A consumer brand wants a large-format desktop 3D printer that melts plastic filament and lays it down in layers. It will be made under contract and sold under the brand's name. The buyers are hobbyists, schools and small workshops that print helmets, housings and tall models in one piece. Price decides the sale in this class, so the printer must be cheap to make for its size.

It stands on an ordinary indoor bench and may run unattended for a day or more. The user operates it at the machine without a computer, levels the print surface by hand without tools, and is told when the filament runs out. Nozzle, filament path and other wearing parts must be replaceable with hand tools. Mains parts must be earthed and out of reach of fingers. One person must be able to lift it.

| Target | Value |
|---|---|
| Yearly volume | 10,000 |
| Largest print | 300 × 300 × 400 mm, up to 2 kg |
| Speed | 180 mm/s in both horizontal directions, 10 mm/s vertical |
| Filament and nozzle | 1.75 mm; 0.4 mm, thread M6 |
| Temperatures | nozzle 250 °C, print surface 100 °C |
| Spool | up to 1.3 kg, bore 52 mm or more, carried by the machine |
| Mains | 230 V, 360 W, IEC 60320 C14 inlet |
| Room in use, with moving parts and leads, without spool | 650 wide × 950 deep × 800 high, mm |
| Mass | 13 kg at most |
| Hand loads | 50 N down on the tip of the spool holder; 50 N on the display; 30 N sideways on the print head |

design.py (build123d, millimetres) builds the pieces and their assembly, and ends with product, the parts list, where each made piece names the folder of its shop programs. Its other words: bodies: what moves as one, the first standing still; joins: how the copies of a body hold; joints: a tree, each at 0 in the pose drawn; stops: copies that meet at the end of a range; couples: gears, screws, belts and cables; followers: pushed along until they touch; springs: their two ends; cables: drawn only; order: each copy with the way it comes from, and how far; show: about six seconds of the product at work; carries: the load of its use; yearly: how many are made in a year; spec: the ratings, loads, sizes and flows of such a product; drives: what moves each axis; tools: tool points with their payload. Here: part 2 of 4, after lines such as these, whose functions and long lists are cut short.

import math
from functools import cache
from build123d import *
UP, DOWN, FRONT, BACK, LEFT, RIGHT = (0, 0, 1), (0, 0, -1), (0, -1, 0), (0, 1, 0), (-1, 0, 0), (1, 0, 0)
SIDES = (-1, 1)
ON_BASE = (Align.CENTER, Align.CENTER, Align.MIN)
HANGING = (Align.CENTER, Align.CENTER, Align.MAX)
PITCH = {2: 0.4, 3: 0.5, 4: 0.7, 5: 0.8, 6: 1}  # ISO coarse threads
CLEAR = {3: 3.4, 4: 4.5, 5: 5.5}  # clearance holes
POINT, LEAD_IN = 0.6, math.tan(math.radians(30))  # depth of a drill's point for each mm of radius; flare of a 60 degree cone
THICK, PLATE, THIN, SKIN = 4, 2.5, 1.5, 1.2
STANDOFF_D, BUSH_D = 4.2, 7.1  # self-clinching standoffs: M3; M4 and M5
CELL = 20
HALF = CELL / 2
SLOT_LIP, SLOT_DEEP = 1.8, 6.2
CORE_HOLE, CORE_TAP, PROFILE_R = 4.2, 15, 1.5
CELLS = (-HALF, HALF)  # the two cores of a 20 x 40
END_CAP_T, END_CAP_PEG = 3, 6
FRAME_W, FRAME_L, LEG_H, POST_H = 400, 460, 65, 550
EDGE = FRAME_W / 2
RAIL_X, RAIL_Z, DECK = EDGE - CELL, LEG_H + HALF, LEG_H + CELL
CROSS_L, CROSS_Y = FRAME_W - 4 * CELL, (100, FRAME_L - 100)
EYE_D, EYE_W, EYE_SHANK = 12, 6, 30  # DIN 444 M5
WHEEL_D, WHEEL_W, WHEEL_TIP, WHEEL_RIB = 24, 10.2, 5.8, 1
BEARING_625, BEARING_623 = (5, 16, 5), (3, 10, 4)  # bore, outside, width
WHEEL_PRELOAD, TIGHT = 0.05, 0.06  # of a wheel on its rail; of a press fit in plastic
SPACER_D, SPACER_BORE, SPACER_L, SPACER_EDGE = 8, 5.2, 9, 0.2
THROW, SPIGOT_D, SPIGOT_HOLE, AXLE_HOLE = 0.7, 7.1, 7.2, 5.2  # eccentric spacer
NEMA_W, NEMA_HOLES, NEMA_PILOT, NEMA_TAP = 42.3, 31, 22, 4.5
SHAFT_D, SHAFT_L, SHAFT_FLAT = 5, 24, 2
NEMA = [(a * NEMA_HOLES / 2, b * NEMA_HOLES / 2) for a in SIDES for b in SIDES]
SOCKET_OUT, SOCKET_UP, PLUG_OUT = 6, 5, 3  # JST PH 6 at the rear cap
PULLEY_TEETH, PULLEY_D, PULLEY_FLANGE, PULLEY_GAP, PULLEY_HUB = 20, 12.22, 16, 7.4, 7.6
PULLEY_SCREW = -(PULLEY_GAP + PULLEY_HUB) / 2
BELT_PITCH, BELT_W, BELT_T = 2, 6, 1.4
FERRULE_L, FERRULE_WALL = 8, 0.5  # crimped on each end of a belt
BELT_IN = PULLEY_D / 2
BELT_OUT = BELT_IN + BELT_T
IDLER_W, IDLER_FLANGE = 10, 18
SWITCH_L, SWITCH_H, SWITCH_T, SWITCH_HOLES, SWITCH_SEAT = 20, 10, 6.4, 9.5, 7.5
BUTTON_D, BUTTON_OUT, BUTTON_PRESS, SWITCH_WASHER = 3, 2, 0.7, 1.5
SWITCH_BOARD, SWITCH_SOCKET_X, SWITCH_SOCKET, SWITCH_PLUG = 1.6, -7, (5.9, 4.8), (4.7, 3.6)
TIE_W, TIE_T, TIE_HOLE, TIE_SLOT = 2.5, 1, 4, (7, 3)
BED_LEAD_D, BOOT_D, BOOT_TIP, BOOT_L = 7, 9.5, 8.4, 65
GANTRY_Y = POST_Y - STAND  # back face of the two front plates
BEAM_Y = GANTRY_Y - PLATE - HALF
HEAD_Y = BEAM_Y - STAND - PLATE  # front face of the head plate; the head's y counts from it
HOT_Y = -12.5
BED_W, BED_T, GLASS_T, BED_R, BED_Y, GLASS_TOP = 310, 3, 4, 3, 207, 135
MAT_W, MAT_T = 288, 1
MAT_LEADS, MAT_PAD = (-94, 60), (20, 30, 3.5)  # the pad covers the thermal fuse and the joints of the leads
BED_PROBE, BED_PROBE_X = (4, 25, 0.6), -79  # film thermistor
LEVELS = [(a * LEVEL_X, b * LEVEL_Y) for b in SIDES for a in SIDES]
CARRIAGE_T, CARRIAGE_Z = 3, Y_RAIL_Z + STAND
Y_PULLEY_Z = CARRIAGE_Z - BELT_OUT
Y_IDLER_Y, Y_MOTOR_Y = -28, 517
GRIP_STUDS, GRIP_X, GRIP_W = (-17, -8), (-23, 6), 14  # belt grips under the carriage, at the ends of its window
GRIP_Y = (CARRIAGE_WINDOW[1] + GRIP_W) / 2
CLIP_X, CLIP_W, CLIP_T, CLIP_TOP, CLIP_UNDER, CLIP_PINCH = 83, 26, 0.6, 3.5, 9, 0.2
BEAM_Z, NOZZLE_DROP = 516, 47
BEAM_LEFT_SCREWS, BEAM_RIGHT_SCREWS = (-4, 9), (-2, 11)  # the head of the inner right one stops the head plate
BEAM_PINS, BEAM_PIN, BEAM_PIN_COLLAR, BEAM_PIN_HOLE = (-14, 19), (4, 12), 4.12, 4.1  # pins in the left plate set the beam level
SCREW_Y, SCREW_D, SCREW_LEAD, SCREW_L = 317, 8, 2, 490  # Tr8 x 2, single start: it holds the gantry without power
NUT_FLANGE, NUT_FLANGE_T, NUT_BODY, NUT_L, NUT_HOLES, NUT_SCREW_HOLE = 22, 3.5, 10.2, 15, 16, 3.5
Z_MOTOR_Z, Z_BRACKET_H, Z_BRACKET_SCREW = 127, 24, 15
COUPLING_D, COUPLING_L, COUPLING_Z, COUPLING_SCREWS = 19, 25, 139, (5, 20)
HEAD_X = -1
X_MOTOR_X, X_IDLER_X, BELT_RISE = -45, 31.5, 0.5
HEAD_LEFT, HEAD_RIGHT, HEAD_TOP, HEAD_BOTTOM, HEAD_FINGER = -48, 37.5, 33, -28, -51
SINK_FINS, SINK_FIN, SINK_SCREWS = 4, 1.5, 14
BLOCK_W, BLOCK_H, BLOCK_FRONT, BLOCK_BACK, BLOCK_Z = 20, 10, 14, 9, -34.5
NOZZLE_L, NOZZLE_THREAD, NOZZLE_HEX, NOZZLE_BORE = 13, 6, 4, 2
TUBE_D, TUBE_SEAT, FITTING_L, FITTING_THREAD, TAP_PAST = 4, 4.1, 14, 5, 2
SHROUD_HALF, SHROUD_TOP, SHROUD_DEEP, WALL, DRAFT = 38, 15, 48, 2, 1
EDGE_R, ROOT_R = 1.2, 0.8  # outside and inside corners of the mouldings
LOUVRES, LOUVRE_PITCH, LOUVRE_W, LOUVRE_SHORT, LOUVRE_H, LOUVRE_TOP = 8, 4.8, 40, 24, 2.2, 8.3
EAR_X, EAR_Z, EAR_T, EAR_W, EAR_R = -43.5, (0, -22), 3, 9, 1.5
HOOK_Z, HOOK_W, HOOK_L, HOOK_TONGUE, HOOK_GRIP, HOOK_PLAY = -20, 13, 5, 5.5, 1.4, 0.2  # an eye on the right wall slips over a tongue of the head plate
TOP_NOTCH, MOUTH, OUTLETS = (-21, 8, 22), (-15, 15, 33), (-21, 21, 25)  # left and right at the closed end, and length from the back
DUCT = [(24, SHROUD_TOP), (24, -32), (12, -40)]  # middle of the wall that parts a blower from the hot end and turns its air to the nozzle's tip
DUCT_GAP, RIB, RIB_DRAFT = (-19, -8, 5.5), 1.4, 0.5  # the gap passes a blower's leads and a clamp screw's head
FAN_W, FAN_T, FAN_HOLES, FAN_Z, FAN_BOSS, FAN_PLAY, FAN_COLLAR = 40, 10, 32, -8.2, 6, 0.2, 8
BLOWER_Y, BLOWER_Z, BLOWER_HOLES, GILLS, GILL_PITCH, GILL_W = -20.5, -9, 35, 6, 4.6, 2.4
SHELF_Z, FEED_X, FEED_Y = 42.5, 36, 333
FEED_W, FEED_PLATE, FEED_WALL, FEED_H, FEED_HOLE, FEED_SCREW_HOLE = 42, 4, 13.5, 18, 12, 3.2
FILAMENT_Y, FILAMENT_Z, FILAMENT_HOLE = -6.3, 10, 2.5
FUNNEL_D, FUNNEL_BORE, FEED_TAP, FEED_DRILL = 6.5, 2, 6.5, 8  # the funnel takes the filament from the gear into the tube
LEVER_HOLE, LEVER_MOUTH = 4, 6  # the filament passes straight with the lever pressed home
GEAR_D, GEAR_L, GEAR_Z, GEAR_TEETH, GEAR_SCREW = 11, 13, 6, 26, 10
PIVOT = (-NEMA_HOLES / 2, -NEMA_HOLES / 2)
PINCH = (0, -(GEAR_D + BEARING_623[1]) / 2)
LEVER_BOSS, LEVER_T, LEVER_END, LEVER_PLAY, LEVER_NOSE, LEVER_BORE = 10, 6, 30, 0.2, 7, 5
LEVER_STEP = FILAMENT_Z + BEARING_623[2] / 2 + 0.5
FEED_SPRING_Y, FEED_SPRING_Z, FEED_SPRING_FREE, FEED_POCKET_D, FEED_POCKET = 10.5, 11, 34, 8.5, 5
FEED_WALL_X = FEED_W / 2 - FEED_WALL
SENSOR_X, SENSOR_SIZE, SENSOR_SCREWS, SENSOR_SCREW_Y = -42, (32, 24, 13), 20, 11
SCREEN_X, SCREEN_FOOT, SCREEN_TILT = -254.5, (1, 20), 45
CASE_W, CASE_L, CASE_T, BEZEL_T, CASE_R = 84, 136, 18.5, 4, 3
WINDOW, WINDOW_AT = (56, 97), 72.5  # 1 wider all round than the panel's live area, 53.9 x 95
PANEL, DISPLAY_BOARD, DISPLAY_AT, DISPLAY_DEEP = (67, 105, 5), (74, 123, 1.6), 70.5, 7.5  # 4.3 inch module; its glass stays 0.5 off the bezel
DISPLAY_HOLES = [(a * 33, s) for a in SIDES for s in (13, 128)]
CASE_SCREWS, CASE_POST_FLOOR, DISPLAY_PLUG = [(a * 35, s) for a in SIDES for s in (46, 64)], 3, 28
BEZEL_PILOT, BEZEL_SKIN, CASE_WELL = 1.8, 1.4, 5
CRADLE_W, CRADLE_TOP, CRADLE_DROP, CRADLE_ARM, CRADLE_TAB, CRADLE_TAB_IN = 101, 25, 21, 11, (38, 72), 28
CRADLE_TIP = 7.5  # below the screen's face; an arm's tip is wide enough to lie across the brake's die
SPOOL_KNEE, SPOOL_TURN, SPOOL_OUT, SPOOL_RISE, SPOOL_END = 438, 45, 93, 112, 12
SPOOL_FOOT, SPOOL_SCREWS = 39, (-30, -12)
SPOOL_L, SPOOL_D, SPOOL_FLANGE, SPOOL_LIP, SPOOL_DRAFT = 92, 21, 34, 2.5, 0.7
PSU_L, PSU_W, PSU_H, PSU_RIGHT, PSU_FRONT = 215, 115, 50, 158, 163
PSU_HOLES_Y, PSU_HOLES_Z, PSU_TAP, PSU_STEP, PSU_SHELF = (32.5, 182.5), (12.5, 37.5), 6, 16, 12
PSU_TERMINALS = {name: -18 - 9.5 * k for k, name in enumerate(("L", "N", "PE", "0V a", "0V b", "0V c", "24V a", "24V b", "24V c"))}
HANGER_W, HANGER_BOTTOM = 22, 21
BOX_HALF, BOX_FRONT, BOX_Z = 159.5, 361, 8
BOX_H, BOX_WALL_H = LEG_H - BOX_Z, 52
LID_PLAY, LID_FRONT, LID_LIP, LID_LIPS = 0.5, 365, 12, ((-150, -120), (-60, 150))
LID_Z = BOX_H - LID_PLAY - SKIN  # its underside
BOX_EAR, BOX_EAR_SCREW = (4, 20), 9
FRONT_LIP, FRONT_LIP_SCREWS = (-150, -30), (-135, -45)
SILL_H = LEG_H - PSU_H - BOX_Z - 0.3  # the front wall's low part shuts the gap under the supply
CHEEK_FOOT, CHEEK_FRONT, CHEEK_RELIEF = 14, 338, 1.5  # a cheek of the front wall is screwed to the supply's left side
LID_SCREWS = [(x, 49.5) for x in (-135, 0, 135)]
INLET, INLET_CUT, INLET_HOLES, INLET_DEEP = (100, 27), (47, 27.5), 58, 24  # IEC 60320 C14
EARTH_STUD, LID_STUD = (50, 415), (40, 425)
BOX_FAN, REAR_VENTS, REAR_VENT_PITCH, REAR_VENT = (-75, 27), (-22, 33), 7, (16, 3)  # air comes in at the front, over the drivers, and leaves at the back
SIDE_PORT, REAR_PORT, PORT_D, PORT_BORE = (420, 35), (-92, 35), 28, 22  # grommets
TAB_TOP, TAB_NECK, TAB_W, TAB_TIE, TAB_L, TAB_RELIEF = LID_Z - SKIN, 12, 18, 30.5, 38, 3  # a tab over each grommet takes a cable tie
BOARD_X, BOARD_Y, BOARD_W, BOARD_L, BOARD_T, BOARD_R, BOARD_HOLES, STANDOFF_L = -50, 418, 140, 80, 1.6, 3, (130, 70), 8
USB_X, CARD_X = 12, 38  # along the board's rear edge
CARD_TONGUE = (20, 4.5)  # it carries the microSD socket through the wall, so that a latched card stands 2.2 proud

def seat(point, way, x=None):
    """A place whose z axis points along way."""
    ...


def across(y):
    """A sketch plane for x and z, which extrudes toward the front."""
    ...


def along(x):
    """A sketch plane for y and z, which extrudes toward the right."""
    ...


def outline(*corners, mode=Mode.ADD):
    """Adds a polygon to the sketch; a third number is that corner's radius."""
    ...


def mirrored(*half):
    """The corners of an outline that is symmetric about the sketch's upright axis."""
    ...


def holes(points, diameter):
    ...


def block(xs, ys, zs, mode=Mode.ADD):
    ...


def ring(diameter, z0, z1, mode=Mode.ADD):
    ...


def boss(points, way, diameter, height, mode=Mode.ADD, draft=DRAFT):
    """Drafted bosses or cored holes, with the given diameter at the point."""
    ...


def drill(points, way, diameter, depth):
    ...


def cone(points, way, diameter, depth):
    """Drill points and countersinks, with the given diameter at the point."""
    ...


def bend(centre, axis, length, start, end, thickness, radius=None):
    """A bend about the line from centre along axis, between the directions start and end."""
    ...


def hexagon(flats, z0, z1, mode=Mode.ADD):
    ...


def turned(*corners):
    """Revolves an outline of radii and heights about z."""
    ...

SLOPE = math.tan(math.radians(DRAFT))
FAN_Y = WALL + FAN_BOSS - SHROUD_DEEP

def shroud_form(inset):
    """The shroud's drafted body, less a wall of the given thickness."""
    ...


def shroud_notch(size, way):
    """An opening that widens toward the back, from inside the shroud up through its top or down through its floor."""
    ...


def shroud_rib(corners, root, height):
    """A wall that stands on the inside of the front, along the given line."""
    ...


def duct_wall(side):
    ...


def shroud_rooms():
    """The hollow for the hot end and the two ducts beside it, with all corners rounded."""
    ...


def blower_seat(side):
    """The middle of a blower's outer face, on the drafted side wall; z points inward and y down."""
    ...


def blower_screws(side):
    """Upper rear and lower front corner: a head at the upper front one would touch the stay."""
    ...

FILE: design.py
def make_shroud():
    wall, collar = SHROUD_HALF - WALL, FAN_W / 2 + FAN_PLAY + RIB / 2
    with BuildPart() as shroud:
        add(shroud_form(0))
        with BuildSketch(across(0)):
            low, high = min(EAR_Z) - EAR_W / 2, max(EAR_Z) + EAR_W / 2
            outline((HEAD_LEFT, low, 3), (1 - SHROUD_HALF, low), (1 - SHROUD_HALF, high), (HEAD_LEFT, high, 3))
            holes([(EAR_X, z) for z in EAR_Z], CLEAR[3])
        extrude(amount=EAR_T)
        fillet(shroud.edges().filter_by(Axis.Z).sort_by_distance((-SHROUD_HALF, -EAR_T, BLOWER_Z))[0], EAR_R)
        with BuildSketch(Plane.XY.offset(HOOK_Z)):
            outline((wall, 0), (SHROUD_HALF, 0), (SHROUD_HALF, HOOK_L), (wall + HOOK_L * SLOPE, HOOK_L))
        extrude(amount=HOOK_W / 2, both=True)
        block((wall, SHROUD_HALF), (0, PLATE + HOOK_PLAY), [HOOK_Z + a * (HOOK_TONGUE / 2 + HOOK_PLAY) for a in SIDES], Mode.SUBTRACT)
        add(shroud_rooms(), mode=Mode.SUBTRACT)
        add(shroud_notch(OUTLETS, DOWN), mode=Mode.SUBTRACT)
        for side in SIDES:
            add(duct_wall(side))  # it runs on through the outlet
            add(shroud_rib([(side * x, BLOWER_Z - BLOWER_HOLES / 2) for x in (DUCT[0][0], wall)], RIB, SHROUD_DEEP - WALL + BLOWER_Y - FAN_W / 2 - FAN_PLAY))  # shuts the duct in front of the blower
        add(shroud_rib(mirrored((collar, SHROUD_TOP - WALL), (collar, FAN_Z - collar))[::-1], RIB, FAN_COLLAR))  # the fan draws through the louvres only
        with BuildSketch(along(0)):
            low, high, deep = DUCT_GAP
            outline((0, low - 0.5), (0, high + 0.5), (-deep, high, 1), (-deep, low, 1))
        extrude(amount=DUCT[0][0] + WALL, both=True, mode=Mode.SUBTRACT)
        add(shroud_notch(MOUTH, DOWN), mode=Mode.SUBTRACT)
        add(shroud_notch(TOP_NOTCH, UP), mode=Mode.SUBTRACT)
        with BuildSketch(across(WALL - SHROUD_DEEP)):
            for k in range(LOUVRES):
                with Locations((0, LOUVRE_TOP - k * LOUVRE_PITCH)):
                    SlotOverall(LOUVRE_W if k else LOUVRE_SHORT, LOUVRE_H)
        extrude(amount=WALL, mode=Mode.SUBTRACT)
        posts = [(a * FAN_HOLES / 2, FAN_Z + FAN_HOLES / 2) for a in SIDES]
        boss([(x, WALL - SHROUD_DEEP, z) for x, z in posts], BACK, 5.8, FAN_BOSS)
        drill([(x, FAN_Y, z) for x, z in posts], FRONT, 2.3, FAN_BOSS + 0.6)
        for side in SIDES:
            with BuildSketch(along(side * (SHROUD_HALF - 2 * WALL))):
                for k in range(GILLS):
                    off = (k - (GILLS - 1) / 2) * GILL_PITCH
                    with Locations((BLOWER_Y + off, BLOWER_Z)):
                        SlotOverall(round(2 * math.sqrt(15**2 - off**2)), GILL_W, rotation=90)
                holes_at = [(blower_seat(side) * Pos(x, y)).position for x, y in blower_screws(side)]
                with Locations(*((at.Y, at.Z) for at in holes_at)):
                    Circle(1.4)
            extrude(amount=side * 2 * WALL, mode=Mode.SUBTRACT)
    return shroud.part


# ---------------------------------------------------------------- feeder

LEVER_OUT = PIVOT[0] - LEVER_BOSS / 2
LEVER_IN = LEVER_OUT + LEVER_T
FEED_SINK = 6.9  # for ISO 10642 M3
# Plan of the lever, counter-clockwise: the boss, the nose that carries the idler, and the handle
LEVER_PLAN = [(LEVER_OUT, LEVER_OUT, LEVER_BOSS / 2), (PIVOT[0] + 3, LEVER_OUT, 5), (LEVER_NOSE / 2, PINCH[1] - 5, 3), (LEVER_NOSE / 2, PINCH[1] + LEVER_NOSE / 2, 3),
              (LEVER_IN, PINCH[1] + LEVER_NOSE / 2, 3), (LEVER_IN, LEVER_END, 2), (LEVER_OUT, LEVER_END, 2)]
LEVER_CHEEK = PIVOT[0] + LEVER_BOSS / 2  # the nose is thinner from here on


def make_feeder_base():
    with BuildPart() as base:
        with BuildSketch(across(FEED_W / 2)):
            outline((-FEED_W / 2, 0), (FEED_W / 2, 0), (FEED_W / 2, FEED_H, 1), (FEED_WALL_X, FEED_H, 1), (FEED_WALL_X, FEED_PLATE, 0.5), (-FEED_W / 2, FEED_PLATE, 0.5))
        extrude(amount=FEED_W)
        Hole(FEED_HOLE / 2)
        drill([(x, y, 0) for x, y in NEMA], UP, FEED_SCREW_HOLE, FEED_H)
        with Locations((*NEMA[1], FEED_PLATE)):
            CounterSinkHole(FEED_SCREW_HOLE / 2, FEED_SINK / 2, counter_sink_angle=90)
        outlet, core = [(FEED_W / 2, FILAMENT_Y, FILAMENT_Z)], 6 - PITCH[6]
        drill(outlet, LEFT, 6, FEED_TAP)  # M6 for the tube fitting
        drill(outlet, LEFT, core, FEED_DRILL)
        cone([(FEED_W / 2 - FEED_DRILL, FILAMENT_Y, FILAMENT_Z)], LEFT, core, POINT * core / 2)  # it stops and centres the tube
        drill(outlet, LEFT, FUNNEL_BORE, FEED_WALL)
        cone([(FEED_WALL_X, FILAMENT_Y, FILAMENT_Z)], RIGHT, FUNNEL_D, FUNNEL_D / 2 / LEAD_IN)
        drill([(FEED_WALL_X, FEED_SPRING_Y, FEED_SPRING_Z)], RIGHT, FEED_POCKET_D, FEED_POCKET)
        drill([(FEED_W / 2, FEED_SPRING_Y, FEED_SPRING_Z)], LEFT, 3, FEED_WALL)
    return base.part


def make_feeder_lever():
    bottom, top = FEED_PLATE + LEVER_PLAY, FEED_H - LEVER_PLAY
    with BuildPart() as lever:
        with BuildSketch(Plane.XY.offset(bottom)):
            outline(*LEVER_PLAN)
        extrude(amount=top - bottom)
        block((LEVER_CHEEK, FEED_W / 2), (LEVER_OUT, 0), (bottom, LEVER_STEP), Mode.SUBTRACT)
        drill([(*PIVOT, top)], DOWN, LEVER_BORE, FEED_H)
        drill([(*PINCH, top)], DOWN, 3, FEED_H)
        drill([(LEVER_OUT, FILAMENT_Y, FILAMENT_Z)], RIGHT, LEVER_HOLE, LEVER_BOSS)
        cone([(LEVER_OUT, FILAMENT_Y, FILAMENT_Z)], RIGHT, LEVER_MOUTH, LEVER_MOUTH / 2)
        drill([(LEVER_OUT, FEED_SPRING_Y, FEED_SPRING_Z)], RIGHT, 3, LEVER_T)
    return lever.part


# ---------------------------------------------------------------- screen and spool holder

SCREEN_FACE = Pos(0, *SCREEN_FOOT) * Rot(SCREEN_TILT, 0, 0)  # in the cradle's coordinates
POST_TOP_Z = -DISPLAY_DEEP - DISPLAY_BOARD[2]


def case_form(depth, inset=0):
    """A half of the screen's case from the seam, less a wall of the given thickness."""
    with BuildPart() as form:
        with BuildSketch(Plane.XY.offset(-BEZEL_T)):
            with Locations((0, CASE_L / 2)):
                RectangleRounded(CASE_W - 2 * inset, CASE_L - 2 * inset, CASE_R - inset)
        extrude(amount=depth - math.copysign(inset, depth), taper=DRAFT)
        fillet(form.faces().sort_by(Axis.Z)[-1 if depth > 0 else 0].edges(), ROOT_R if inset else EDGE_R)
    return form.part


def make_screen_bezel():
    with BuildPart() as bezel:
        add(case_form(BEZEL_T))
        add(case_form(BEZEL_T, WALL), mode=Mode.SUBTRACT)
        with BuildSketch():
            with Locations((0, WINDOW_AT)):
                RectangleRounded(*WINDOW, 1)
        extrude(amount=-WALL, mode=Mode.SUBTRACT)
        boss([(x, y, -WALL) for x, y in DISPLAY_HOLES], DOWN, 4.6, DISPLAY_DEEP - WALL)
        drill([(x, y, -DISPLAY_DEEP) for x, y in DISPLAY_HOLES], UP, BEZEL_PILOT, DISPLAY_DEEP - BEZEL_SKIN)
    return bezel.part


def make_screen_back():
    floor = WALL - CASE_T
    with BuildPart() as back:
        add(case_form(BEZEL_T - CASE_T))
        add(case_form(BEZEL_T - CASE_T, WALL), mode=Mode.SUBTRACT)
        boss([(x, y, floor) for x, y in DISPLAY_HOLES], UP, 8, POST_TOP_Z - floor)
        boss([(x, y, -CASE_T) for x, y in DISPLAY_HOLES], UP, CASE_WELL, CASE_T + POST_TOP_Z - CASE_POST_FLOOR, Mode.SUBTRACT)
        drill([(x, y, POST_TOP_Z) for x, y in DISPLAY_HOLES], DOWN, 2.5, CASE_POST_FLOOR)
        boss([(x, y, floor) for x, y in CASE_SCREWS], UP, 6, 6)
        drill([(x, y, -CASE_T) for x, y in CASE_SCREWS], UP, 2.3, WALL + 6)
        with BuildSketch(Plane.XY.offset(-CASE_T)):
            with Locations((0, DISPLAY_PLUG)):
                RectangleRounded(22, 10, 2)
        extrude(amount=WALL, mode=Mode.SUBTRACT)
    return back.part


def make_screen_cradle():
    """Its x counts from the screen's middle, its z from the side rail's."""
    half, rail = CRADLE_W / 2, -RAIL_X - SCREEN_X
    knee, root = half - 2 * THICK, CRADLE_TOP - CRADLE_ARM
    relief, round_end = knee - THICK / 2, (root - HALF) / 2  # a notch under each arm's bend
    on_slope = lambda s, depth: tuple((SCREEN_FACE * Pos(0, s, -depth)).position)[1:]
    face = Plane(SCREEN_FACE)
    with BuildPart() as cradle:
        with BuildSketch(across(0)):
            outline((-half, -CRADLE_DROP, 5), (rail - CELL, -CRADLE_DROP, 1.5), (rail - CELL, -HALF, 1.5), (rail + CELL, -HALF, 1.5), (rail + CELL, HALF, 1.5), (relief, HALF), (relief, root), (knee, root), (knee, CRADLE_TOP),
                    (-knee, CRADLE_TOP), (-knee, root), (-relief, root), (-relief, HALF), (-half, HALF, 1.5))
            holes([(a * relief, HALF + round_end) for a in SIDES], 2 * round_end)
            holes([(rail + x, 0) for x in CELLS], CLEAR[5])
        extrude(amount=THICK)
        for side in SIDES:
            bend((side * knee, THICK, root), UP, CRADLE_ARM, FRONT, (side, 0, 0), THICK)
            with BuildSketch(along(side * half)):
                outline((THICK, root), (3 * THICK, root, 3), on_slope(CRADLE_TAB[0], CASE_T - THICK), on_slope(CRADLE_TAB[1], CASE_T - THICK), (*on_slope(CRADLE_TAB[1], CRADLE_TIP), 2), (THICK, CRADLE_TOP))
            extrude(amount=-side * THICK)
            bend(face.from_local_coords((side * knee, CRADLE_TAB[0], THICK - CASE_T)), face.y_dir, CRADLE_TAB[1] - CRADLE_TAB[0], (side, 0, 0), -face.z_dir, THICK)
            with BuildSketch(face.offset(-CASE_T)):
                outline((side * knee, CRADLE_TAB[0]), (side * knee, CRADLE_TAB[1]), (side * CRADLE_TAB_IN, CRADLE_TAB[1], 3), (side * CRADLE_TAB_IN, CRADLE_TAB[0], 3))
                holes(CASE_SCREWS, CLEAR[3])
            extrude(amount=-THICK)
    return cradle.part


SPOOL_BACK = Vector(RIGHT).rotate(Axis.Z, SPOOL_TURN)
SPOOL_FACE = Plane(origin=Vector(-2 * THICK, 0, 0) + SPOOL_BACK * THICK, x_dir=Vector(BACK).rotate(Axis.Z, SPOOL_TURN), z_dir=SPOOL_BACK)


def make_spool_arm():
    """Its x counts from the side rail, its y from the end of its foot."""
    out, top = SPOOL_OUT + SPOOL_END, SPOOL_RISE + SPOOL_END
    with BuildPart() as arm:
        with BuildSketch(along(0)):
            outline((0, -HALF), (0, HALF), (-SPOOL_FOOT, HALF, 3), (-SPOOL_FOOT, -HALF, 3))
            holes([(y, 0) for y in SPOOL_SCREWS], CLEAR[4])
        extrude(amount=-THICK)
        bend((-2 * THICK, 0, -HALF), UP, CELL, RIGHT, SPOOL_BACK, THICK)
        with BuildSketch(SPOOL_FACE):
            outline((0, -HALF), (CELL, -HALF, 6), (out, SPOOL_RISE - 4, 8), (out, top, 8), (SPOOL_OUT - 6, top, 8), (THICK, HALF, 4), (0, HALF))
            holes([(SPOOL_OUT, SPOOL_RISE)], CLEAR[5])
        extrude(amount=THICK)
    return arm.part


SPOOL_BOSS, SPOOL_PILOT, SPOOL_SEAT, SPOOL_RIBS = 9, 3.9, 16, 6
SPOOL_WIDE = SPOOL_D / 2 + SPOOL_L * math.tan(math.radians(SPOOL_DRAFT))


def make_spool_tube():
    small, neck = SPOOL_D / 2, SPOOL_L - SPOOL_LIP
    with BuildPart() as tube:
        turned((SPOOL_PILOT / 2 + 0.08, 0), (small, 0), (SPOOL_WIDE, neck, WALL / 2), (SPOOL_FLANGE / 2, neck), (SPOOL_FLANGE / 2, SPOOL_L), (SPOOL_WIDE - WALL, SPOOL_L, 1.5 * WALL), (small - WALL, SPOOL_LIP, ROOT_R),
               (SPOOL_BOSS / 2, SPOOL_LIP), (SPOOL_BOSS / 2 - 0.2, SPOOL_SEAT), (SPOOL_PILOT / 2 - 0.08, SPOOL_SEAT))
        with BuildSketch(Plane.XY.offset(SPOOL_LIP)):  # the ribs lead the screw's pull into the wall
            with PolarLocations((SPOOL_BOSS / 2 + small - WALL) / 2, SPOOL_RIBS):
                Rectangle(small - SPOOL_BOSS / 2, RIB)
        extrude(amount=SPOOL_SEAT - SPOOL_LIP - 1, taper=RIB_DRAFT)
    return tube.part


# ---------------------------------------------------------------- supply and control box

HANGER_SLOT = RAIL_X - HALF - PSU_RIGHT


def make_supply_hanger():
    """Its x counts from the supply's side, its z from the rail's underside."""
    half, knee = HANGER_W / 2, -2 * PLATE
    with BuildPart() as hanger:
        with BuildSketch(along(0)):
            outline(*mirrored((half, knee), (half, HANGER_BOTTOM - LEG_H, 6)))
            holes([(0, z - PSU_H) for z in PSU_HOLES_Z], CLEAR[4])
        extrude(amount=PLATE)
        bend((2 * PLATE, -half, knee), BACK, HANGER_W, LEFT, UP, PLATE)
        with BuildSketch():
            outline((2 * PLATE, -half), (HANGER_SLOT + 9, -half, 3), (HANGER_SLOT + 9, half, 3), (2 * PLATE, half))
            holes([(HANGER_SLOT, 0)], CLEAR[4])
        extrude(amount=-PLATE)
    return hanger.part


BOARD_POSTS = [(a * BOARD_HOLES[0] / 2, b * BOARD_HOLES[1] / 2) for a in SIDES for b in SIDES]
BOARD_TOP = STANDOFF_L + BOARD_T
CLINCH_HOLE, FAN_SLOT = 4.2, 3
CHEEK_X, CHEEK_SCREWS = PSU_RIGHT - PSU_W - SKIN, [(PSU_FRONT + PSU_HOLES_Y[1], BOX_H - PSU_H + z) for z in PSU_HOLES_Z]
BOX_FAN_SCREWS = [(BOX_FAN[0] + a * FAN_HOLES / 2, BOX_FAN[1] + FAN_HOLES / 2) for a in SIDES]
# On the outer face of the wall, over each grommet: y points outward
TABS = [Plane(origin=(-BOX_HALF, SIDE_PORT[0], TAB_TOP), x_dir=BACK, z_dir=UP), Plane(origin=(REAR_PORT[0], FRAME_L + SKIN, TAB_TOP), x_dir=RIGHT, z_dir=UP)]


def tab_root(middle, top):
    """The corners of a wall's upper edge, from right to left, where a tab is bent out of it."""
    half, root = TAB_W / 2, TAB_TOP - 2 * SKIN
    return [(middle + x, *rest) for x, *rest in mirrored((half + TAB_RELIEF, top), (half + TAB_RELIEF, root - SKIN, 1), (half, root - SKIN, 1), (half, root))]


def make_box_tray():
    """Floor and walls of the control box; x and y are the frame's."""
    knee, front, back, wide = 2 * SKIN, BOX_FRONT + 2 * SKIN, FRAME_L - SKIN, BOX_HALF - 2 * SKIN
    right, lip, rear_top = PSU_RIGHT - PSU_W - 0.5, BOX_H - SKIN, LID_Z - SKIN
    root, notch = CHEEK_X - SKIN, CHEEK_FOOT - CHEEK_RELIEF
    with BuildPart() as tray:
        with BuildSketch():
            outline(*mirrored((wide, front), (wide, back)))
            holes([(BOARD_X + x, BOARD_Y + y) for x, y in BOARD_POSTS], STANDOFF_D)
            holes([EARTH_STUD], 4)
        extrude(amount=SKIN)
        bend((SKIN - wide, front, knee), RIGHT, 2 * (wide - SKIN), DOWN, FRONT, SKIN)
        with BuildSketch(across(BOX_FRONT + SKIN)):
            outline((SKIN - wide, knee), (wide - SKIN, knee), (wide - SKIN, SILL_H, 1), (right, SILL_H, 0.6), (right, notch, 0.6),
                    (root - SKIN, notch, 0.6), (root - SKIN, CHEEK_FOOT, 0.6), (root, CHEEK_FOOT), (root, BOX_WALL_H),
                    (FRONT_LIP[1], BOX_WALL_H), (FRONT_LIP[1], BOX_H - knee), (FRONT_LIP[0], BOX_H - knee), (FRONT_LIP[0], BOX_WALL_H), (SKIN - wide, BOX_WALL_H, 2))
            holes(BOX_FAN_SCREWS, CLINCH_HOLE)
            for k in range(-3, 4):
                with Locations((BOX_FAN[0] + 5 * k, BOX_FAN[1])):
                    SlotOverall(round(2 * math.sqrt(18**2 - (5 * k) ** 2)), FAN_SLOT, rotation=90, mode=Mode.SUBTRACT)
        extrude(amount=SKIN)
        bend((FRONT_LIP[0], BOX_FRONT - SKIN, BOX_H - knee), RIGHT, FRONT_LIP[1] - FRONT_LIP[0], BACK, UP, SKIN)
        with BuildSketch(Plane.XY.offset(lip)):
            slot = CROSS_Y[1] - HALF
            outline((FRONT_LIP[0], BOX_FRONT - SKIN), (FRONT_LIP[0], slot - 7, 3), (FRONT_LIP[1], slot - 7, 3), (FRONT_LIP[1], BOX_FRONT - SKIN))
            holes([(x, slot) for x in FRONT_LIP_SCREWS], CLEAR[4])
        extrude(amount=SKIN)
        bend((root, BOX_FRONT - SKIN, CHEEK_FOOT), UP, BOX_WALL_H - CHEEK_FOOT, BACK, RIGHT, SKIN)
        with BuildSketch(along(CHEEK_X)):
            outline((BOX_FRONT - SKIN, CHEEK_FOOT), (BOX_FRONT - SKIN, BOX_WALL_H), (CHEEK_FRONT, BOX_WALL_H, 3), (CHEEK_FRONT, CHEEK_FOOT, 3))
            holes(CHEEK_SCREWS, CLEAR[4])
        extrude(amount=SKIN)
        bend((SKIN - wide, back, knee), RIGHT, 2 * (wide - SKIN), DOWN, BACK, SKIN)
        with BuildSketch(across(FRAME_L + SKIN)):
            edge = mirrored((wide - SKIN, knee), (wide - SKIN, BOX_EAR[0]), (EDGE - 2, BOX_EAR[0], 3), (EDGE - 2, BOX_EAR[1], 3), (BOX_HALF, BOX_EAR[1], 2), (BOX_HALF, rear_top, 2))
            outline(*edge[:6], *tab_root(REAR_PORT[0], rear_top), *edge[6:])
            holes([(side * RAIL_X + c, BOX_EAR_SCREW) for side in SIDES for c in CELLS], CLEAR[4])
            holes([(INLET[0] + a * INLET_HOLES / 2, INLET[1]) for a in SIDES], CLEAR[3])
            holes(LID_SCREWS, CLINCH_HOLE)
            holes([REAR_PORT], PORT_D)
            with Locations(INLET):
                RectangleRounded(*INLET_CUT, 1.5, mode=Mode.SUBTRACT)
            with Locations((BOARD_X + USB_X, BOARD_TOP + 5.5)):
                RectangleRounded(14, 13, 1, mode=Mode.SUBTRACT)  # USB B
            with Locations((BOARD_X + CARD_X, BOARD_TOP + 0.2)):
                RectangleRounded(CARD_TONGUE[0] + 1.5, 5, 0.6, mode=Mode.SUBTRACT)  # the board's tongue with the microSD socket
            with Locations(REAR_VENTS), GridLocations(REAR_VENT_PITCH, 0, 13, 1):
                SlotOverall(*REAR_VENT, rotation=90, mode=Mode.SUBTRACT)
        extrude(amount=SKIN)
        for side in SIDES:
            start, end = front + SKIN, back - SKIN
            bend((side * wide, start, knee), BACK, end - start, DOWN, (side, 0, 0), SKIN)
            with BuildSketch(along(side * BOX_HALF)):
                outline((start, knee), (end, knee), (end, LID_Z, 1), *(tab_root(SIDE_PORT[0], LID_Z) if side < 0 else ()), (start, LID_Z, 1))
                if side < 0:
                    holes([SIDE_PORT], PORT_D)
            extrude(amount=-side * SKIN)
        for tab in TABS:
            bend(tab.from_local_coords((-TAB_W / 2, SKIN, -knee)), tab.x_dir, TAB_W, -tab.y_dir, UP, SKIN)
            with BuildSketch(tab):
                waist = [(TAB_W / 2, TAB_TIE - TIE_W), (TAB_NECK / 2, TAB_TIE - TIE_W, 1), (TAB_NECK / 2, TAB_TIE + TIE_W, 1), (TAB_W / 2, TAB_TIE + TIE_W)]
                outline(*mirrored((TAB_W / 2, SKIN), *waist, (TAB_W / 2, TAB_L, 2)))
            extrude(amount=-SKIN)
    return tray.part


def make_box_cover():
    """It slides in from behind; its tongues lie under the cross member, and the right one roofs the supply's terminals."""
    half, supply = BOX_HALF - LID_PLAY, PSU_FRONT + PSU_L + 2
    left, right, root = PSU_RIGHT - PSU_W, PSU_RIGHT - 3, FRAME_L
    with BuildPart() as cover:
        with BuildSketch(Plane.XY.offset(LID_Z)):
            outline((-half, LID_FRONT, 2), (left - 2, LID_FRONT, 2), (left - 2, supply, 2), (left + 3, supply, 2), (left + 3, LID_FRONT, 2), (right, LID_FRONT, 2), (right, supply, 2), (half, supply, 1),
                    (half, root - SKIN, 2), *(corner for a, b in reversed(LID_LIPS) for corner in ((b, root - SKIN), (b, root), (a, root), (a, root - SKIN))), (-half, root - SKIN, 2))
            holes([LID_STUD], 4)
        extrude(amount=SKIN)
        for a, b in LID_LIPS:
            bend((a, root, LID_Z - SKIN), RIGHT, b - a, UP, BACK, SKIN)
            with BuildSketch(across(root + 2 * SKIN)):
                outline((a, LID_Z - SKIN), (a, LID_Z + SKIN - LID_LIP, 2), (b, LID_Z + SKIN - LID_LIP, 2), (b, LID_Z - SKIN))
                holes([(x, z) for x, z in LID_SCREWS if a < x < b], CLEAR[3])
            extrude(amount=SKIN)
    return cover.part


def make_main_board():
    half, rear, tip = BOARD_W / 2, BOARD_L / 2, BOARD_L / 2 + CARD_TONGUE[1]
    tongue = [(CARD_X + x, *rest) for x, *rest in mirrored((CARD_TONGUE[0] / 2, rear, 1), (CARD_TONGUE[0] / 2, tip, 1))]
    with BuildPart() as board:
        with BuildSketch():
            outline((-half, -rear, BOARD_R), (half, -rear, BOARD_R), (half, rear, BOARD_R), *tongue, (-half, rear, BOARD_R))
            holes(BOARD_POSTS, 3.2)
        extrude(amount=BOARD_T)
    return board.part


# ---------------------------------------------------------------- standard parts

CAP = {2: (3.8, 2, 1.5), 3: (5.5, 3, 2.5), 4: (7, 4, 3), 5: (8.5, 5, 4)}  # ISO 4762: head, its height, key
BUTTON = {3: (5.7, 1.65, 2), 4: (7.6, 2.2, 2.5), 5: (9.5, 2.75, 3)}  # ISO 7380
SUNK = {3: (6.72, 1.86, 2)}  # ISO 10642
PAN = {2.2: (4.2, 1.8), 2.5: (4.8, 2.1), 2.9: (5.5, 2.4), 4.8: (9.1, 4)}  # tapping screws
NUT = {3: (5.5, 2.4), 4: (7, 3.2), 5: (8, 4.7)}  # ISO 4032: flats, height


def make_cap_screw(size, length):
    head, height, key = CAP[size]
    with BuildPart() as screw:
        turned((0, -length), (size / 2, -length), (size / 2, 0), (head / 2, 0), (head / 2, height, height / 10), (0, height))
        hexagon(key, 0.45 * height, height, Mode.SUBTRACT)
    return screw.part


def make_button_screw(size, length):
    head, height, key = BUTTON[size]
    with BuildPart() as screw:
        turned((0, -length), (size / 2, -length), (size / 2, 0), (head / 2, 0), (head / 2, 0.15 * height), (0.45 * head, 0.4 * height), (0.2 * head, height), (0, height))
        hexagon(key, 0.4 * height, height, Mode.SUBTRACT)
    return screw.part

def make_sunk_screw(size, length):
    head, height, key = SUNK[size]
    with BuildPart() as screw:
        turned((0, -length), (size / 2, -length), (size / 2, -height), (head / 2, 0), (0, 0))
        hexagon(key, -0.7 * height, 0, Mode.SUBTRACT)
    return screw.part


def make_tapping_screw(size, length):
    head, height = PAN[size]
    with BuildPart() as screw:
        turned((0, -length), (size / 10, -length), (size / 2, 0.8 * size - length), (size / 2, 0), (head / 2, 0), (head / 2, 0.58 * height), (head / 3, height), (0, height))
        with Locations(Pos(0, 0, height), Pos(0, 0, height) * Rot(0, 0, 90)):
            Box(head / 2, size / 4, height, mode=Mode.SUBTRACT)
    return screw.part


def make_set_screw(size, length):
    with BuildPart() as screw:
        turned((0, -length), (0.38 * size, -length), (size / 2, 0.12 * size - length), (size / 2, 0), (0, 0))
        hexagon(size / 2, -0.39 * length, 0, Mode.SUBTRACT)
    return screw.part


def make_nut(size, height=None, collar=0):
    flats, height = NUT[size][0], height or NUT[size][1]
    with BuildPart() as nut:
        turned((0, 0), (flats / 2, 0), (0.6 * flats, size / 8), (0.6 * flats, height - size / 8), (flats / 2, height), (0, height))
        hexagon(flats, 0, height, Mode.INTERSECT)
        if collar:
            ring(flats - 0.5, height, height + collar)
        Hole(size / 2)
    return nut.part


def make_flange_nut():
    """DIN 6927 M5, all metal; its flange bridges the wide hole in which an eccentric's axle moves."""
    with BuildPart() as nut:
        turned((0, 0), (5.9, 0), (5.9, 1), (4, 1.8), (3.6, 6.2), (0, 6.2))
        hexagon(NUT[5][0], 1, 5)
        Hole(2.5)
    return nut.part


def make_end_cap(cells):
    """It stands on the end of a profile, with a peg in each core."""
    with BuildPart() as cap:
        with BuildSketch():
            RectangleRounded(CELL * len(cells), CELL, PROFILE_R)
        extrude(amount=END_CAP_T)
        fillet(cap.faces().sort_by(Axis.Z)[-1].edges(), 1)
        with Locations(*((x, 0, 0) for x in cells)):
            ring(CORE_HOLE + TIGHT, -END_CAP_PEG, 0)
    return cap.part


def make_washer(bore, outside, thickness):
    with BuildPart() as washer:
        ring(outside, 0, thickness)
        Hole(bore / 2)
    return washer.part


def make_clinch_nut():
    with BuildPart() as nut:
        ring(6.3, 0, 1.5)
        ring(CLINCH_HOLE, -0.9, 0)
        Hole(1.5)
    return nut.part


def make_stud(size, length):
    with BuildPart() as stud:
        ring(size, 0, length)
    return stud.part


def make_beam_pin():
    """Its serrated collar cuts into the sheet."""
    size, length = BEAM_PIN
    with BuildPart() as pin:
        turned((0, 0), (BEAM_PIN_COLLAR / 2, 0), (BEAM_PIN_COLLAR / 2, PLATE), (size / 2, PLATE), (size / 2, length - 1), (size / 2 - 0.5, length), (0, length))
    return pin.part


SLOT_NUT_NECK, SLOT_NUT_DEEP = 0.6, 4.8


def make_slot_nut():
    """M4, for a 6 mm slot that runs along x; the profile's face is z = 0."""
    with BuildPart() as nut:
        with BuildSketch(along(0)):
            outline(*mirrored((2.9, -SLOT_NUT_NECK), (2.9, -SLOT_LIP), (5, -SLOT_LIP), (5, -3.4), (3.6, -SLOT_NUT_DEEP)))
        extrude(amount=4, both=True)
        Hole(2)
    return nut.part


def make_eye_bolt():
    """The eye's axis is x; the shank points up."""
    with BuildPart() as bolt:
        Cylinder(EYE_D / 2, EYE_W, rotation=(0, 90, 0))
        ring(5, 0, EYE_SHANK)
        Cylinder(2.55, EYE_W, rotation=(0, 90, 0), mode=Mode.SUBTRACT)
    return bolt.part


def make_v_wheel():
    tip, side, seat_r = WHEEL_TIP / 2, WHEEL_W / 2, (BEARING_625[1] - TIGHT) / 2
    rim = WHEEL_D / 2 - side + tip
    with BuildPart() as wheel:
        turned((seat_r, -side), (rim, -side), (WHEEL_D / 2, -tip), (WHEEL_D / 2, tip), (rim, side), (seat_r, side),
               (seat_r, WHEEL_RIB / 2), (seat_r - 1, WHEEL_RIB / 2), (seat_r - 1, -WHEEL_RIB / 2), (seat_r, -WHEEL_RIB / 2))
    return wheel.part


def make_eccentric():
    """It stands on the wheel's bearing; hexagon and spigot lie off the bore toward +x."""
    with BuildPart() as eccentric:
        with BuildSketch(Plane.XY.offset(1)):
            with Locations((THROW, 0)):
                RegularPolygon(5, 6, major_radius=False)
        extrude(amount=SPACER_L - 1)
        ring(SPACER_D, 0, 1)
        with Locations((THROW, 0, 0)):
            ring(SPIGOT_D, SPACER_L, SPACER_L + PLATE - 0.2)
        Hole(2.55)
    return eccentric.part


def make_motor(length):
    """NEMA 17 case: its face is z = 0, its socket points to -y."""
    half, cap = NEMA_W / 2, 8
    with BuildPart() as motor:
        for z0, z1, corner in ((-cap, 0, 4), (cap + 1 - length, -cap, 6), (-length, cap + 1 - length, 4)):
            with BuildSketch(Plane.XY.offset(z0)) as square:
                Rectangle(NEMA_W, NEMA_W)
                chamfer(square.vertices(), corner)
            extrude(amount=z1 - z0)
        ring(NEMA_PILOT, 0, 2)
        block((-8, 8), (-half - SOCKET_OUT, -half), (SOCKET_UP - 3.5 - length, SOCKET_UP + 3.5 - length))
        block((-6.9, 6.9), (-half - SOCKET_OUT, -half - 1), (SOCKET_UP - 2.25 - length, SOCKET_UP + 2.25 - length), Mode.SUBTRACT)
        drill([(0, 0, 2)], DOWN, SHAFT_D + 0.1, 22)
        drill([(x, y, 0) for x, y in NEMA], DOWN, 3, NEMA_TAP)
        drill([(x, y, -length) for x, y in NEMA], UP, 5.5, 1.5)
    return motor.part


def make_motor_shaft():
    with BuildPart() as shaft:
        ring(SHAFT_D, -19.9, SHAFT_L)
        block((SHAFT_FLAT, SHAFT_D), (-SHAFT_D, SHAFT_D), (5, SHAFT_L), Mode.SUBTRACT)
    return shaft.part


def make_motor_plug():
    """It goes in along +y; z = 0 is the socket's middle, y = 0 its mouth."""
    with BuildPart() as plug:
        block((-6.92, 6.92), (-PLUG_OUT, SOCKET_OUT - 1), (-2.25, 2.25))
        block((-7.9, 7.9), (-PLUG_OUT, 1 - PLUG_OUT), (-2.25, 2.25))
    return plug.part


def make_switch_plug():
    """It goes in along +y; y = 0 is the socket's mouth."""
    with BuildPart() as plug:
        with Locations(seat((0, 0, 0), BACK, RIGHT)):
            Box(SWITCH_PLUG[0] + 0.04, SWITCH_PLUG[1], SOCKET_OUT - 1, align=ON_BASE)
            Box(5.8, 4.5, PLUG_OUT, align=HANGING)
    return plug.part


def make_pulley():
    gap = PULLEY_GAP / 2
    with BuildPart() as pulley:
        with BuildSketch():
            Circle(PULLEY_D / 2)
            with PolarLocations(PULLEY_D / 2 - 0.2, PULLEY_TEETH):
                Circle(0.56, mode=Mode.SUBTRACT)
        extrude(amount=gap, both=True)
        ring(PULLEY_FLANGE, gap, gap + 1)
        ring(PULLEY_FLANGE, -gap - PULLEY_HUB, -gap)
        Hole(SHAFT_D / 2)
        drill([(0, 0, PULLEY_SCREW)], RIGHT, 3, PULLEY_FLANGE)
    return pulley.part


def make_idler():
    gap = PULLEY_GAP / 2
    with BuildPart() as idler:
        ring(IDLER_FLANGE, -gap - 0.8, gap + 0.8)
        ring(IDLER_FLANGE, -gap, gap, Mode.SUBTRACT)
        ring(PULLEY_D, -gap, gap)
        Hole(3.55)
        ring(7.1, -gap - 1, gap + 1, Mode.SUBTRACT)
    return idler.part


def make_idler_race():
    with BuildPart() as race:
        ring(7, -IDLER_W / 2, IDLER_W / 2)
        for end in SIDES:
            ring(SPACER_D, *sorted((end * IDLER_W / 2, end * (IDLER_W / 2 - 0.4))))
        Hole(2.5)
    return race.part


def make_belt(span):
    """Round two pulleys at x = 0 and x = span."""
    with BuildPart() as belt:
        with BuildSketch():
            with Locations((span / 2, 0)):
                SlotCenterToCenter(span, 2 * BELT_OUT)
                SlotCenterToCenter(span, 2 * BELT_IN, mode=Mode.SUBTRACT)
        extrude(amount=BELT_W / 2, both=True)
    return belt.part


def make_ferrule():
    """The belt runs along x, and its width lies along y."""
    with BuildPart() as ferrule:
        with BuildSketch(along(0)):
            RectangleRounded(BELT_W + 2 * FERRULE_WALL, BELT_T + 2 * FERRULE_WALL, FERRULE_WALL)
            Rectangle(BELT_W, BELT_T, mode=Mode.SUBTRACT)
        extrude(amount=FERRULE_L / 2, both=True)
    return ferrule.part


def make_cable_tie(width, height, head=BACK):
    """It is drawn tight across y = 0 and round the cables on the +y side; its head sits on the cables, or under the sheet."""
    with BuildPart() as tie:
        with BuildSketch():
            outline(*mirrored((width / 2 + TIE_T, -TIE_T, TIE_T), (width / 2 + TIE_T, height + TIE_T, 2 + TIE_T)))
            outline(*mirrored((width / 2, 0), (width / 2, height, 2)), mode=Mode.SUBTRACT)
        extrude(amount=TIE_W / 2, both=True)
        with Locations(seat((0, height + TIE_T / 2 if head == BACK else -TIE_T / 2, 0), head)):
            Box(4, 4, 3, align=ON_BASE)
    return tie.part


def make_lead_boot():
    """Its thick half is tied down; the other tapers, and spreads the bend."""
    with BuildPart() as boot:
        turned((BED_LEAD_D / 2, 0), (BOOT_D / 2, 0), (BOOT_D / 2, BOOT_L / 2), (BOOT_TIP / 2, BOOT_L), (BED_LEAD_D / 2, BOOT_L))
    return boot.part


def make_coupling():
    with BuildPart() as coupling:
        ring(COUPLING_D, 0, COUPLING_L)
        Hole(SHAFT_D / 2)
        ring(SCREW_D, COUPLING_L / 2 + 0.5, COUPLING_L, Mode.SUBTRACT)
        for k in range(3):
            with Locations(Pos(0, 0, 10 + 2.5 * k) * Rot(0, 0, 120 * k)):
                block((-COUPLING_D, 5), (-COUPLING_D, COUPLING_D), (-0.3, 0.3), Mode.SUBTRACT)
        drill([(0, 0, z) for z in COUPLING_SCREWS], RIGHT, 4, COUPLING_D)
    return coupling.part


def make_lead_screw():
    with BuildPart() as screw:
        ring(SCREW_D, 0, SCREW_L)
        chamfer(screw.edges().sort_by(Axis.Z)[-1], 1)
    return screw.part


def make_lead_nut():
    with BuildPart() as nut:
        ring(NUT_FLANGE, 0, NUT_FLANGE_T)
        ring(NUT_BODY, NUT_FLANGE_T + 1.5 - NUT_L, NUT_FLANGE_T + 1.5)
        Hole(SCREW_D / 2 + 0.05)
        with PolarLocations(NUT_HOLES / 2, 4):
            Hole(1.5)
    return nut.part


SWITCH_MOUTH = Pos(SWITCH_SOCKET_X, -SWITCH_H - SWITCH_BOARD - SOCKET_OUT, SWITCH_T / 2)


def make_switch():
    """It lies on z = 0; its button comes out of the face y = 0."""
    with BuildPart() as switch:
        block((-SWITCH_L / 2, SWITCH_L / 2), (-SWITCH_H, 0), (0, SWITCH_T))
        block((-SWITCH_L / 2, SWITCH_L / 2), (-SWITCH_H - SWITCH_BOARD, -SWITCH_H), (0.4, SWITCH_T - 0.4))
        with Locations(SWITCH_MOUTH * seat((0, 0, 0), BACK, RIGHT)):
            Box(*SWITCH_SOCKET, SOCKET_OUT, align=ON_BASE)
            Box(*SWITCH_PLUG, SOCKET_OUT - 1, align=ON_BASE, mode=Mode.SUBTRACT)
        drill([(a * SWITCH_HOLES / 2, -SWITCH_SEAT, 0) for a in SIDES], UP, 2.3, SWITCH_T)
        drill([(0, 0, SWITCH_T / 2)], FRONT, BUTTON_D + 0.1, 4 + BUTTON_PRESS)
    return switch.part


def make_switch_button():
    with BuildPart() as button:
        with Locations(seat((0, -4, SWITCH_T / 2), BACK)):
            Cylinder(BUTTON_D / 2, 4 + BUTTON_OUT, align=ON_BASE)
    return button.part


def make_filament_switch():
    """The filament runs along x, over y = 0."""
    length, width, height = SENSOR_SIZE
    with BuildPart() as sensor:
        with BuildSketch():
            with Locations((0, width / 2 - 7)):
                RectangleRounded(length, width, 2)
            holes([(a * SENSOR_SCREWS / 2, SENSOR_SCREW_Y) for a in SIDES], CLEAR[3])
        extrude(amount=height)
        drill([(-length / 2, 0, FILAMENT_Z)], RIGHT, FILAMENT_HOLE, length)
        block((-5, 5), (width - 12, width - 7), (4, 10), Mode.SUBTRACT)
    return sensor.part


def make_drive_gear():
    with BuildPart() as gear:
        with BuildSketch():
            Circle(GEAR_D / 2)
            with PolarLocations(GEAR_D / 2, GEAR_TEETH):
                Rectangle(0.7, 0.7, rotation=45, mode=Mode.SUBTRACT)
        extrude(amount=7)
        ring(GEAR_D, 7, GEAR_L)
        Hole(SHAFT_D / 2)
        drill([(0, 0, GEAR_SCREW)], RIGHT, 3, GEAR_D)
    return gear.part


def make_fitting():
    with BuildPart() as fitting:
        hexagon(10, 0, 6)
        turned((0, -FITTING_THREAD), (3, -FITTING_THREAD), (3, 6), (4.75, 6), (4.75, FITTING_L - 3), (3, FITTING_L - 3), (3, FITTING_L - 1.2), (4.75, FITTING_L - 1.2), (4.75, FITTING_L), (0, FITTING_L))
        Hole(TUBE_D / 2 + 0.05)
    return fitting.part


def make_nozzle():
    """Its tip is the origin."""
    hexed = NOZZLE_L - NOZZLE_THREAD - NOZZLE_HEX
    with BuildPart() as nozzle:
        hexagon(6, hexed, hexed + NOZZLE_HEX)
        turned((0, 0), (0.5, 0), (2.8, hexed), (2.8, hexed + NOZZLE_HEX), (3, hexed + NOZZLE_HEX), (3, NOZZLE_L), (0, NOZZLE_L))
        Hole(0.2)
        ring(NOZZLE_BORE, 2, NOZZLE_L, Mode.SUBTRACT)
    return nozzle.part


def make_cartridge(diameter, length):
    with BuildPart() as cartridge:
        ring(diameter - 0.04, 0, length)
    return cartridge.part


def make_fan():
    """It blows out past its struts, at z = 0."""
    with BuildPart() as fan:
        with BuildSketch():
            RectangleRounded(FAN_W, FAN_W, 3)
            Circle(FAN_W / 2 - 1, mode=Mode.SUBTRACT)
            with GridLocations(FAN_HOLES, FAN_HOLES, 2, 2):
                Circle(CLEAR[3] / 2, mode=Mode.SUBTRACT)
        extrude(amount=FAN_T)
        with BuildSketch():
            Circle(10)
            Rectangle(FAN_W - 1, 2)
            Rectangle(2, FAN_W - 1)
        extrude(amount=1.5)
        ring(8, 0, FAN_T - 2)
    return fan.part


def make_fan_rotor():
    with BuildPart() as rotor:
        ring(20, 1.7, FAN_T - 0.4)
        with Locations(*(Rot(0, 0, k * 360 / 7) * Pos(13.5, 0, 5.7) * Rot(35, 0, 0) for k in range(7))):
            Box(9, 9, 0.8)
        ring(8.1, 1.7, FAN_T - 1.9, Mode.SUBTRACT)
    return rotor.part


def make_blower():
    """It draws through the face z = 0 and blows toward +y."""
    with BuildPart() as blower:
        with BuildSketch():
            RectangleRounded(FAN_W, FAN_W, 2)
            with GridLocations(BLOWER_HOLES, BLOWER_HOLES, 2, 2):
                Circle(1, mode=Mode.SUBTRACT)
        extrude(amount=FAN_T)
        with BuildSketch(Plane.XY.offset(1)):
            Circle(17)
            Rectangle(28, FAN_W / 2, align=(Align.CENTER, Align.MIN))
        extrude(amount=FAN_T - 2, mode=Mode.SUBTRACT)
        ring(29, 0, 1, Mode.SUBTRACT)
        ring(8, 3, FAN_T)
    return blower.part


def make_blower_rotor():
    with BuildPart() as rotor:
        ring(17, 1.6, FAN_T - 1.2)
        ring(28, FAN_T - 2, FAN_T - 1.2)
        with Locations((0, 0, 1.6)), PolarLocations(12, 16):
            Box(3.6, 0.6, FAN_T - 3, align=ON_BASE)
        ring(8.1, 2.9, FAN_T, Mode.SUBTRACT)
    return rotor.part


def make_glass():
    with BuildPart() as glass:
        with BuildSketch():
            RectangleRounded(BED_W, BED_W, BED_R)
        extrude(amount=GLASS_T)
    return glass.part


def make_glass_clip():
    """Its back lies on the edges of plate and glass; its jaws are a little closer than the two are thick."""
    gap = (BED_T + GLASS_T - CLIP_PINCH) / 2
    with BuildPart() as clip:
        with BuildSketch(along(0)):
            outline((CLIP_UNDER, -gap - CLIP_T), (CLIP_UNDER, -gap), (0, -gap), (0, gap), (CLIP_TOP, gap), (CLIP_TOP, gap + CLIP_T), (-CLIP_T, gap + CLIP_T, CLIP_T), (-CLIP_T, -gap - CLIP_T, CLIP_T))
        extrude(amount=CLIP_W / 2, both=True)
    return clip.part


def make_heater_mat():
    with BuildPart() as mat:
        with BuildSketch():
            RectangleRounded(MAT_W, MAT_W, 5)
            holes(LEVELS, 14)
        extrude(amount=-MAT_T)
        with Locations((*MAT_LEADS, -MAT_T)):
            Box(*MAT_PAD, align=(Align.CENTER, Align.MAX, Align.MAX))
    return mat.part


def make_bed_thermistor():
    """It hangs from z = 0; its leads come out at y = 0."""
    with BuildPart() as film:
        Box(*BED_PROBE, align=(Align.CENTER, Align.MAX, Align.MAX))
    return film.part


def make_display():
    width, length, thickness = DISPLAY_BOARD
    with BuildPart() as display:
        with BuildSketch(Plane.XY.offset(POST_TOP_Z)):
            with Locations((0, DISPLAY_AT)):
                RectangleRounded(width, length, 2)
            holes(DISPLAY_HOLES, 2.6)
        extrude(amount=thickness)
        with Locations((0, WINDOW_AT, -DISPLAY_DEEP)):
            Box(*PANEL, align=ON_BASE)
        with Locations((0, DISPLAY_PLUG, POST_TOP_Z)):
            Box(18, 6, 6, align=HANGING)
    return display.part


def make_supply():
    """Its origin is its lower front right corner; the terminals are at the back."""
    with BuildPart() as supply:
        block((-PSU_W, 0), (0, PSU_L), (0, PSU_H))
        block((1 - PSU_W, -1), (PSU_L - PSU_STEP, PSU_L), (PSU_SHELF, PSU_H), Mode.SUBTRACT)
        block((-100, -12), (PSU_L - 14, PSU_L - 2), (PSU_SHELF, PSU_SHELF + 8))
        for k in range(len(PSU_TERMINALS) + 1):
            with Locations((PSU_TERMINALS["L"] + 4.75 - 9.5 * k, PSU_L - 8, PSU_SHELF + 8)):
                Box(1, 12, 6, align=ON_BASE)
        block((-1, 0), (115, 125), (3, PSU_H), Mode.SUBTRACT)  # the joint of base and lid
        block((-4, 0), (79, 91), (30, 37), Mode.SUBTRACT)  # voltage selector
        block((-4, -1), (80, 85), (31, 36))
        with Locations((14 - PSU_W, 135, PSU_H)), GridLocations(0, 6, 1, 14):
            Box(16, 3, 4, mode=Mode.SUBTRACT)
        with Locations((-45, 60, PSU_H)), PolarLocations(17, 12):
            Box(18, 3, 4, mode=Mode.SUBTRACT)  # fan grille
        for x, way in ((0, LEFT), (-PSU_W, RIGHT)):
            drill([(x, y, z) for y in PSU_HOLES_Y for z in PSU_HOLES_Z], way, 4, PSU_TAP)
        with Locations(seat((-10, 0, 11), FRONT), seat((0, 58, 11), RIGHT), seat((0, 168, 11), RIGHT)):  # countersunk screws of the case
            ring(5.6, -0.5, 0, Mode.SUBTRACT)
            ring(5, -0.5, 0)
            Box(3, 0.8, 2, mode=Mode.SUBTRACT)
            Box(0.8, 3, 2, mode=Mode.SUBTRACT)
    return supply.part


INLET_TABS = {"L": (-14, 7), "N": (-14, -7), "PE": (14, 0)}


def make_inlet():
    """The wall's outer face is z = 0."""
    width, height = INLET_CUT
    with BuildPart() as inlet:
        with BuildSketch():
            RectangleRounded(INLET_HOLES + 10, height + 5, 5)
            holes([(a * INLET_HOLES / 2, 0) for a in SIDES], CLEAR[3])
        extrude(amount=2.5)
        with BuildSketch():
            RectangleRounded(width - 0.4, height - 0.4, 2)
        extrude(amount=6 - INLET_DEEP)
        with Locations(*((x, y, 6 - INLET_DEEP) for x, y in INLET_TABS.values())):
            Box(4.8, 0.8, 6, align=HANGING)
        with BuildSketch(Plane.XY.offset(2.5)):
            outline((2, -12), (16, -12), (21, -7), (21, 7), (16, 12), (2, 12))
        extrude(amount=-16, mode=Mode.SUBTRACT)
        with Locations((9, -7, -13.5), (9, 7, -13.5), (13, 0, -13.5)):
            Box(4, 2, 12, align=ON_BASE)
        block((-21, -10), (-9, 9), (2.5, 5))  # rocker
        block((-7, -1), (-11, 11), (2.5, 3.5))  # fuse drawer
    return inlet.part


def make_grommet():
    """The wall lies between z = 0 and -SKIN."""
    lip, groove, bore = PORT_D / 2 + 2, PORT_D / 2, PORT_BORE / 2
    with BuildPart() as grommet:
        turned((bore, -SKIN - 2, 1), (lip, -SKIN - 2, 1), (lip, -SKIN), (groove, -SKIN), (groove, 0), (lip, 0), (lip, 2, 1), (bore, 2, 1))
    return grommet.part


LUG_T, SERRATED_T = 0.8, 0.5


def make_earth_lug():
    with BuildPart() as lug:
        with BuildSketch():
            Circle(4.5)
            Rectangle(14, 4, align=(Align.MIN, Align.CENTER))
            Circle(2.15, mode=Mode.SUBTRACT)
        extrude(amount=LUG_T)
        block((8, 14), (-2, 2), (0, 4))
    return lug.part


# ---------------------------------------------------------------- places


def lying(x, y, z):
    """A profile along y, with its plain face up."""
    return Pos(x, y, z) * Rot(-90, 0, 0)


FLIP = Rot(180, 0, 0)
LEFT_CAR, RIGHT_CAR = Pos(-RAIL_X, GANTRY_Y, BEAM_Z), Pos(RAIL_X, GANTRY_Y, BEAM_Z)
HEAD = Pos(HEAD_X, HEAD_Y, BEAM_Z)
HOT = HEAD * Pos(0, HOT_Y, 0)
BLOCK = HOT * Pos(0, 0, BLOCK_Z)
FEEDER = Pos(FEED_X - RAIL_X, FEED_Y, BEAM_Z + SHELF_Z)
SENSOR = Pos(SENSOR_X - RAIL_X, FEED_Y + FILAMENT_Y, BEAM_Z + SHELF_Z)
LEAD_NUT = Pos(-RAIL_X, SCREW_Y, BEAM_Z + SHELF_Z - PLATE - NUT_FLANGE_T)  # the shelf rests on its flange
COUPLING = seat((-RAIL_X, SCREW_Y, COUPLING_Z), UP, BACK)
BED = Pos(0, BED_Y, 0)
CRADLE = Pos(SCREEN_X, 0, RAIL_Z)
SCREEN = CRADLE * SCREEN_FACE
BOX = Pos(0, 0, BOX_Z)
BOARD = BOX * Pos(BOARD_X, BOARD_Y, STANDOFF_L)
SUPPLY = Pos(PSU_RIGHT, PSU_FRONT, LEG_H - PSU_H)
MAINS = BOX * seat((INLET[0], FRAME_L + SKIN, INLET[1]), BACK, LEFT)
EARTH = BOX * Pos(*EARTH_STUD, 0)
LID_EARTH = BOX * seat((*LID_STUD, LID_Z + SKIN), DOWN, RIGHT)
# The mains earth has the first lug and a nut of its own, the second feeds supply and lid; the sheet is masked from the paint round both studs
LUGS = [EARTH * Pos(0, 0, SKIN), EARTH * Pos(0, 0, SKIN + LUG_T + SERRATED_T + NUT[4][1]) * Rot(0, 0, -45), LID_EARTH * Pos(0, 0, SKIN)]
SPOOL_ARM = Pos(-EDGE, SPOOL_KNEE, RAIL_Z)
SPOOL = SPOOL_ARM * SPOOL_FACE.location * Pos(SPOOL_OUT, SPOOL_RISE, 0) * FLIP
GUARD = LEFT_CAR * Pos(X_MOTOR_X, -PLATE, 0)
BEAM_BOLTS = [seat((RAIL_X + x, BEAM_Y - HALF - PLATE, BEAM_Z), FRONT) for x in BEAM_RIGHT_SCREWS]
GRIPS = [BED * Pos(0, b * GRIP_Y, CARRIAGE_Z - BELT_T - THIN) for b in SIDES]
GRIP_PINS = [at * Pos(x, 0, 0) for at in GRIPS for x in GRIP_STUDS]
SINK_POSTS = [HEAD * seat((a * SINK_SCREWS / 2, 0, 0), FRONT) for a in SIDES]

X_MOTOR = LEFT_CAR * seat((X_MOTOR_X, 0, BELT_RISE), FRONT, DOWN)
Y_MOTOR = seat((-CELL - PLATE, Y_MOTOR_Y, Y_PULLEY_Z), RIGHT, BACK)
Z_MOTOR = seat((-RAIL_X, SCREW_Y, Z_MOTOR_Z), UP, LEFT)
FEED_MOTOR = FEEDER * seat((0, 0, -PLATE), UP, LEFT)
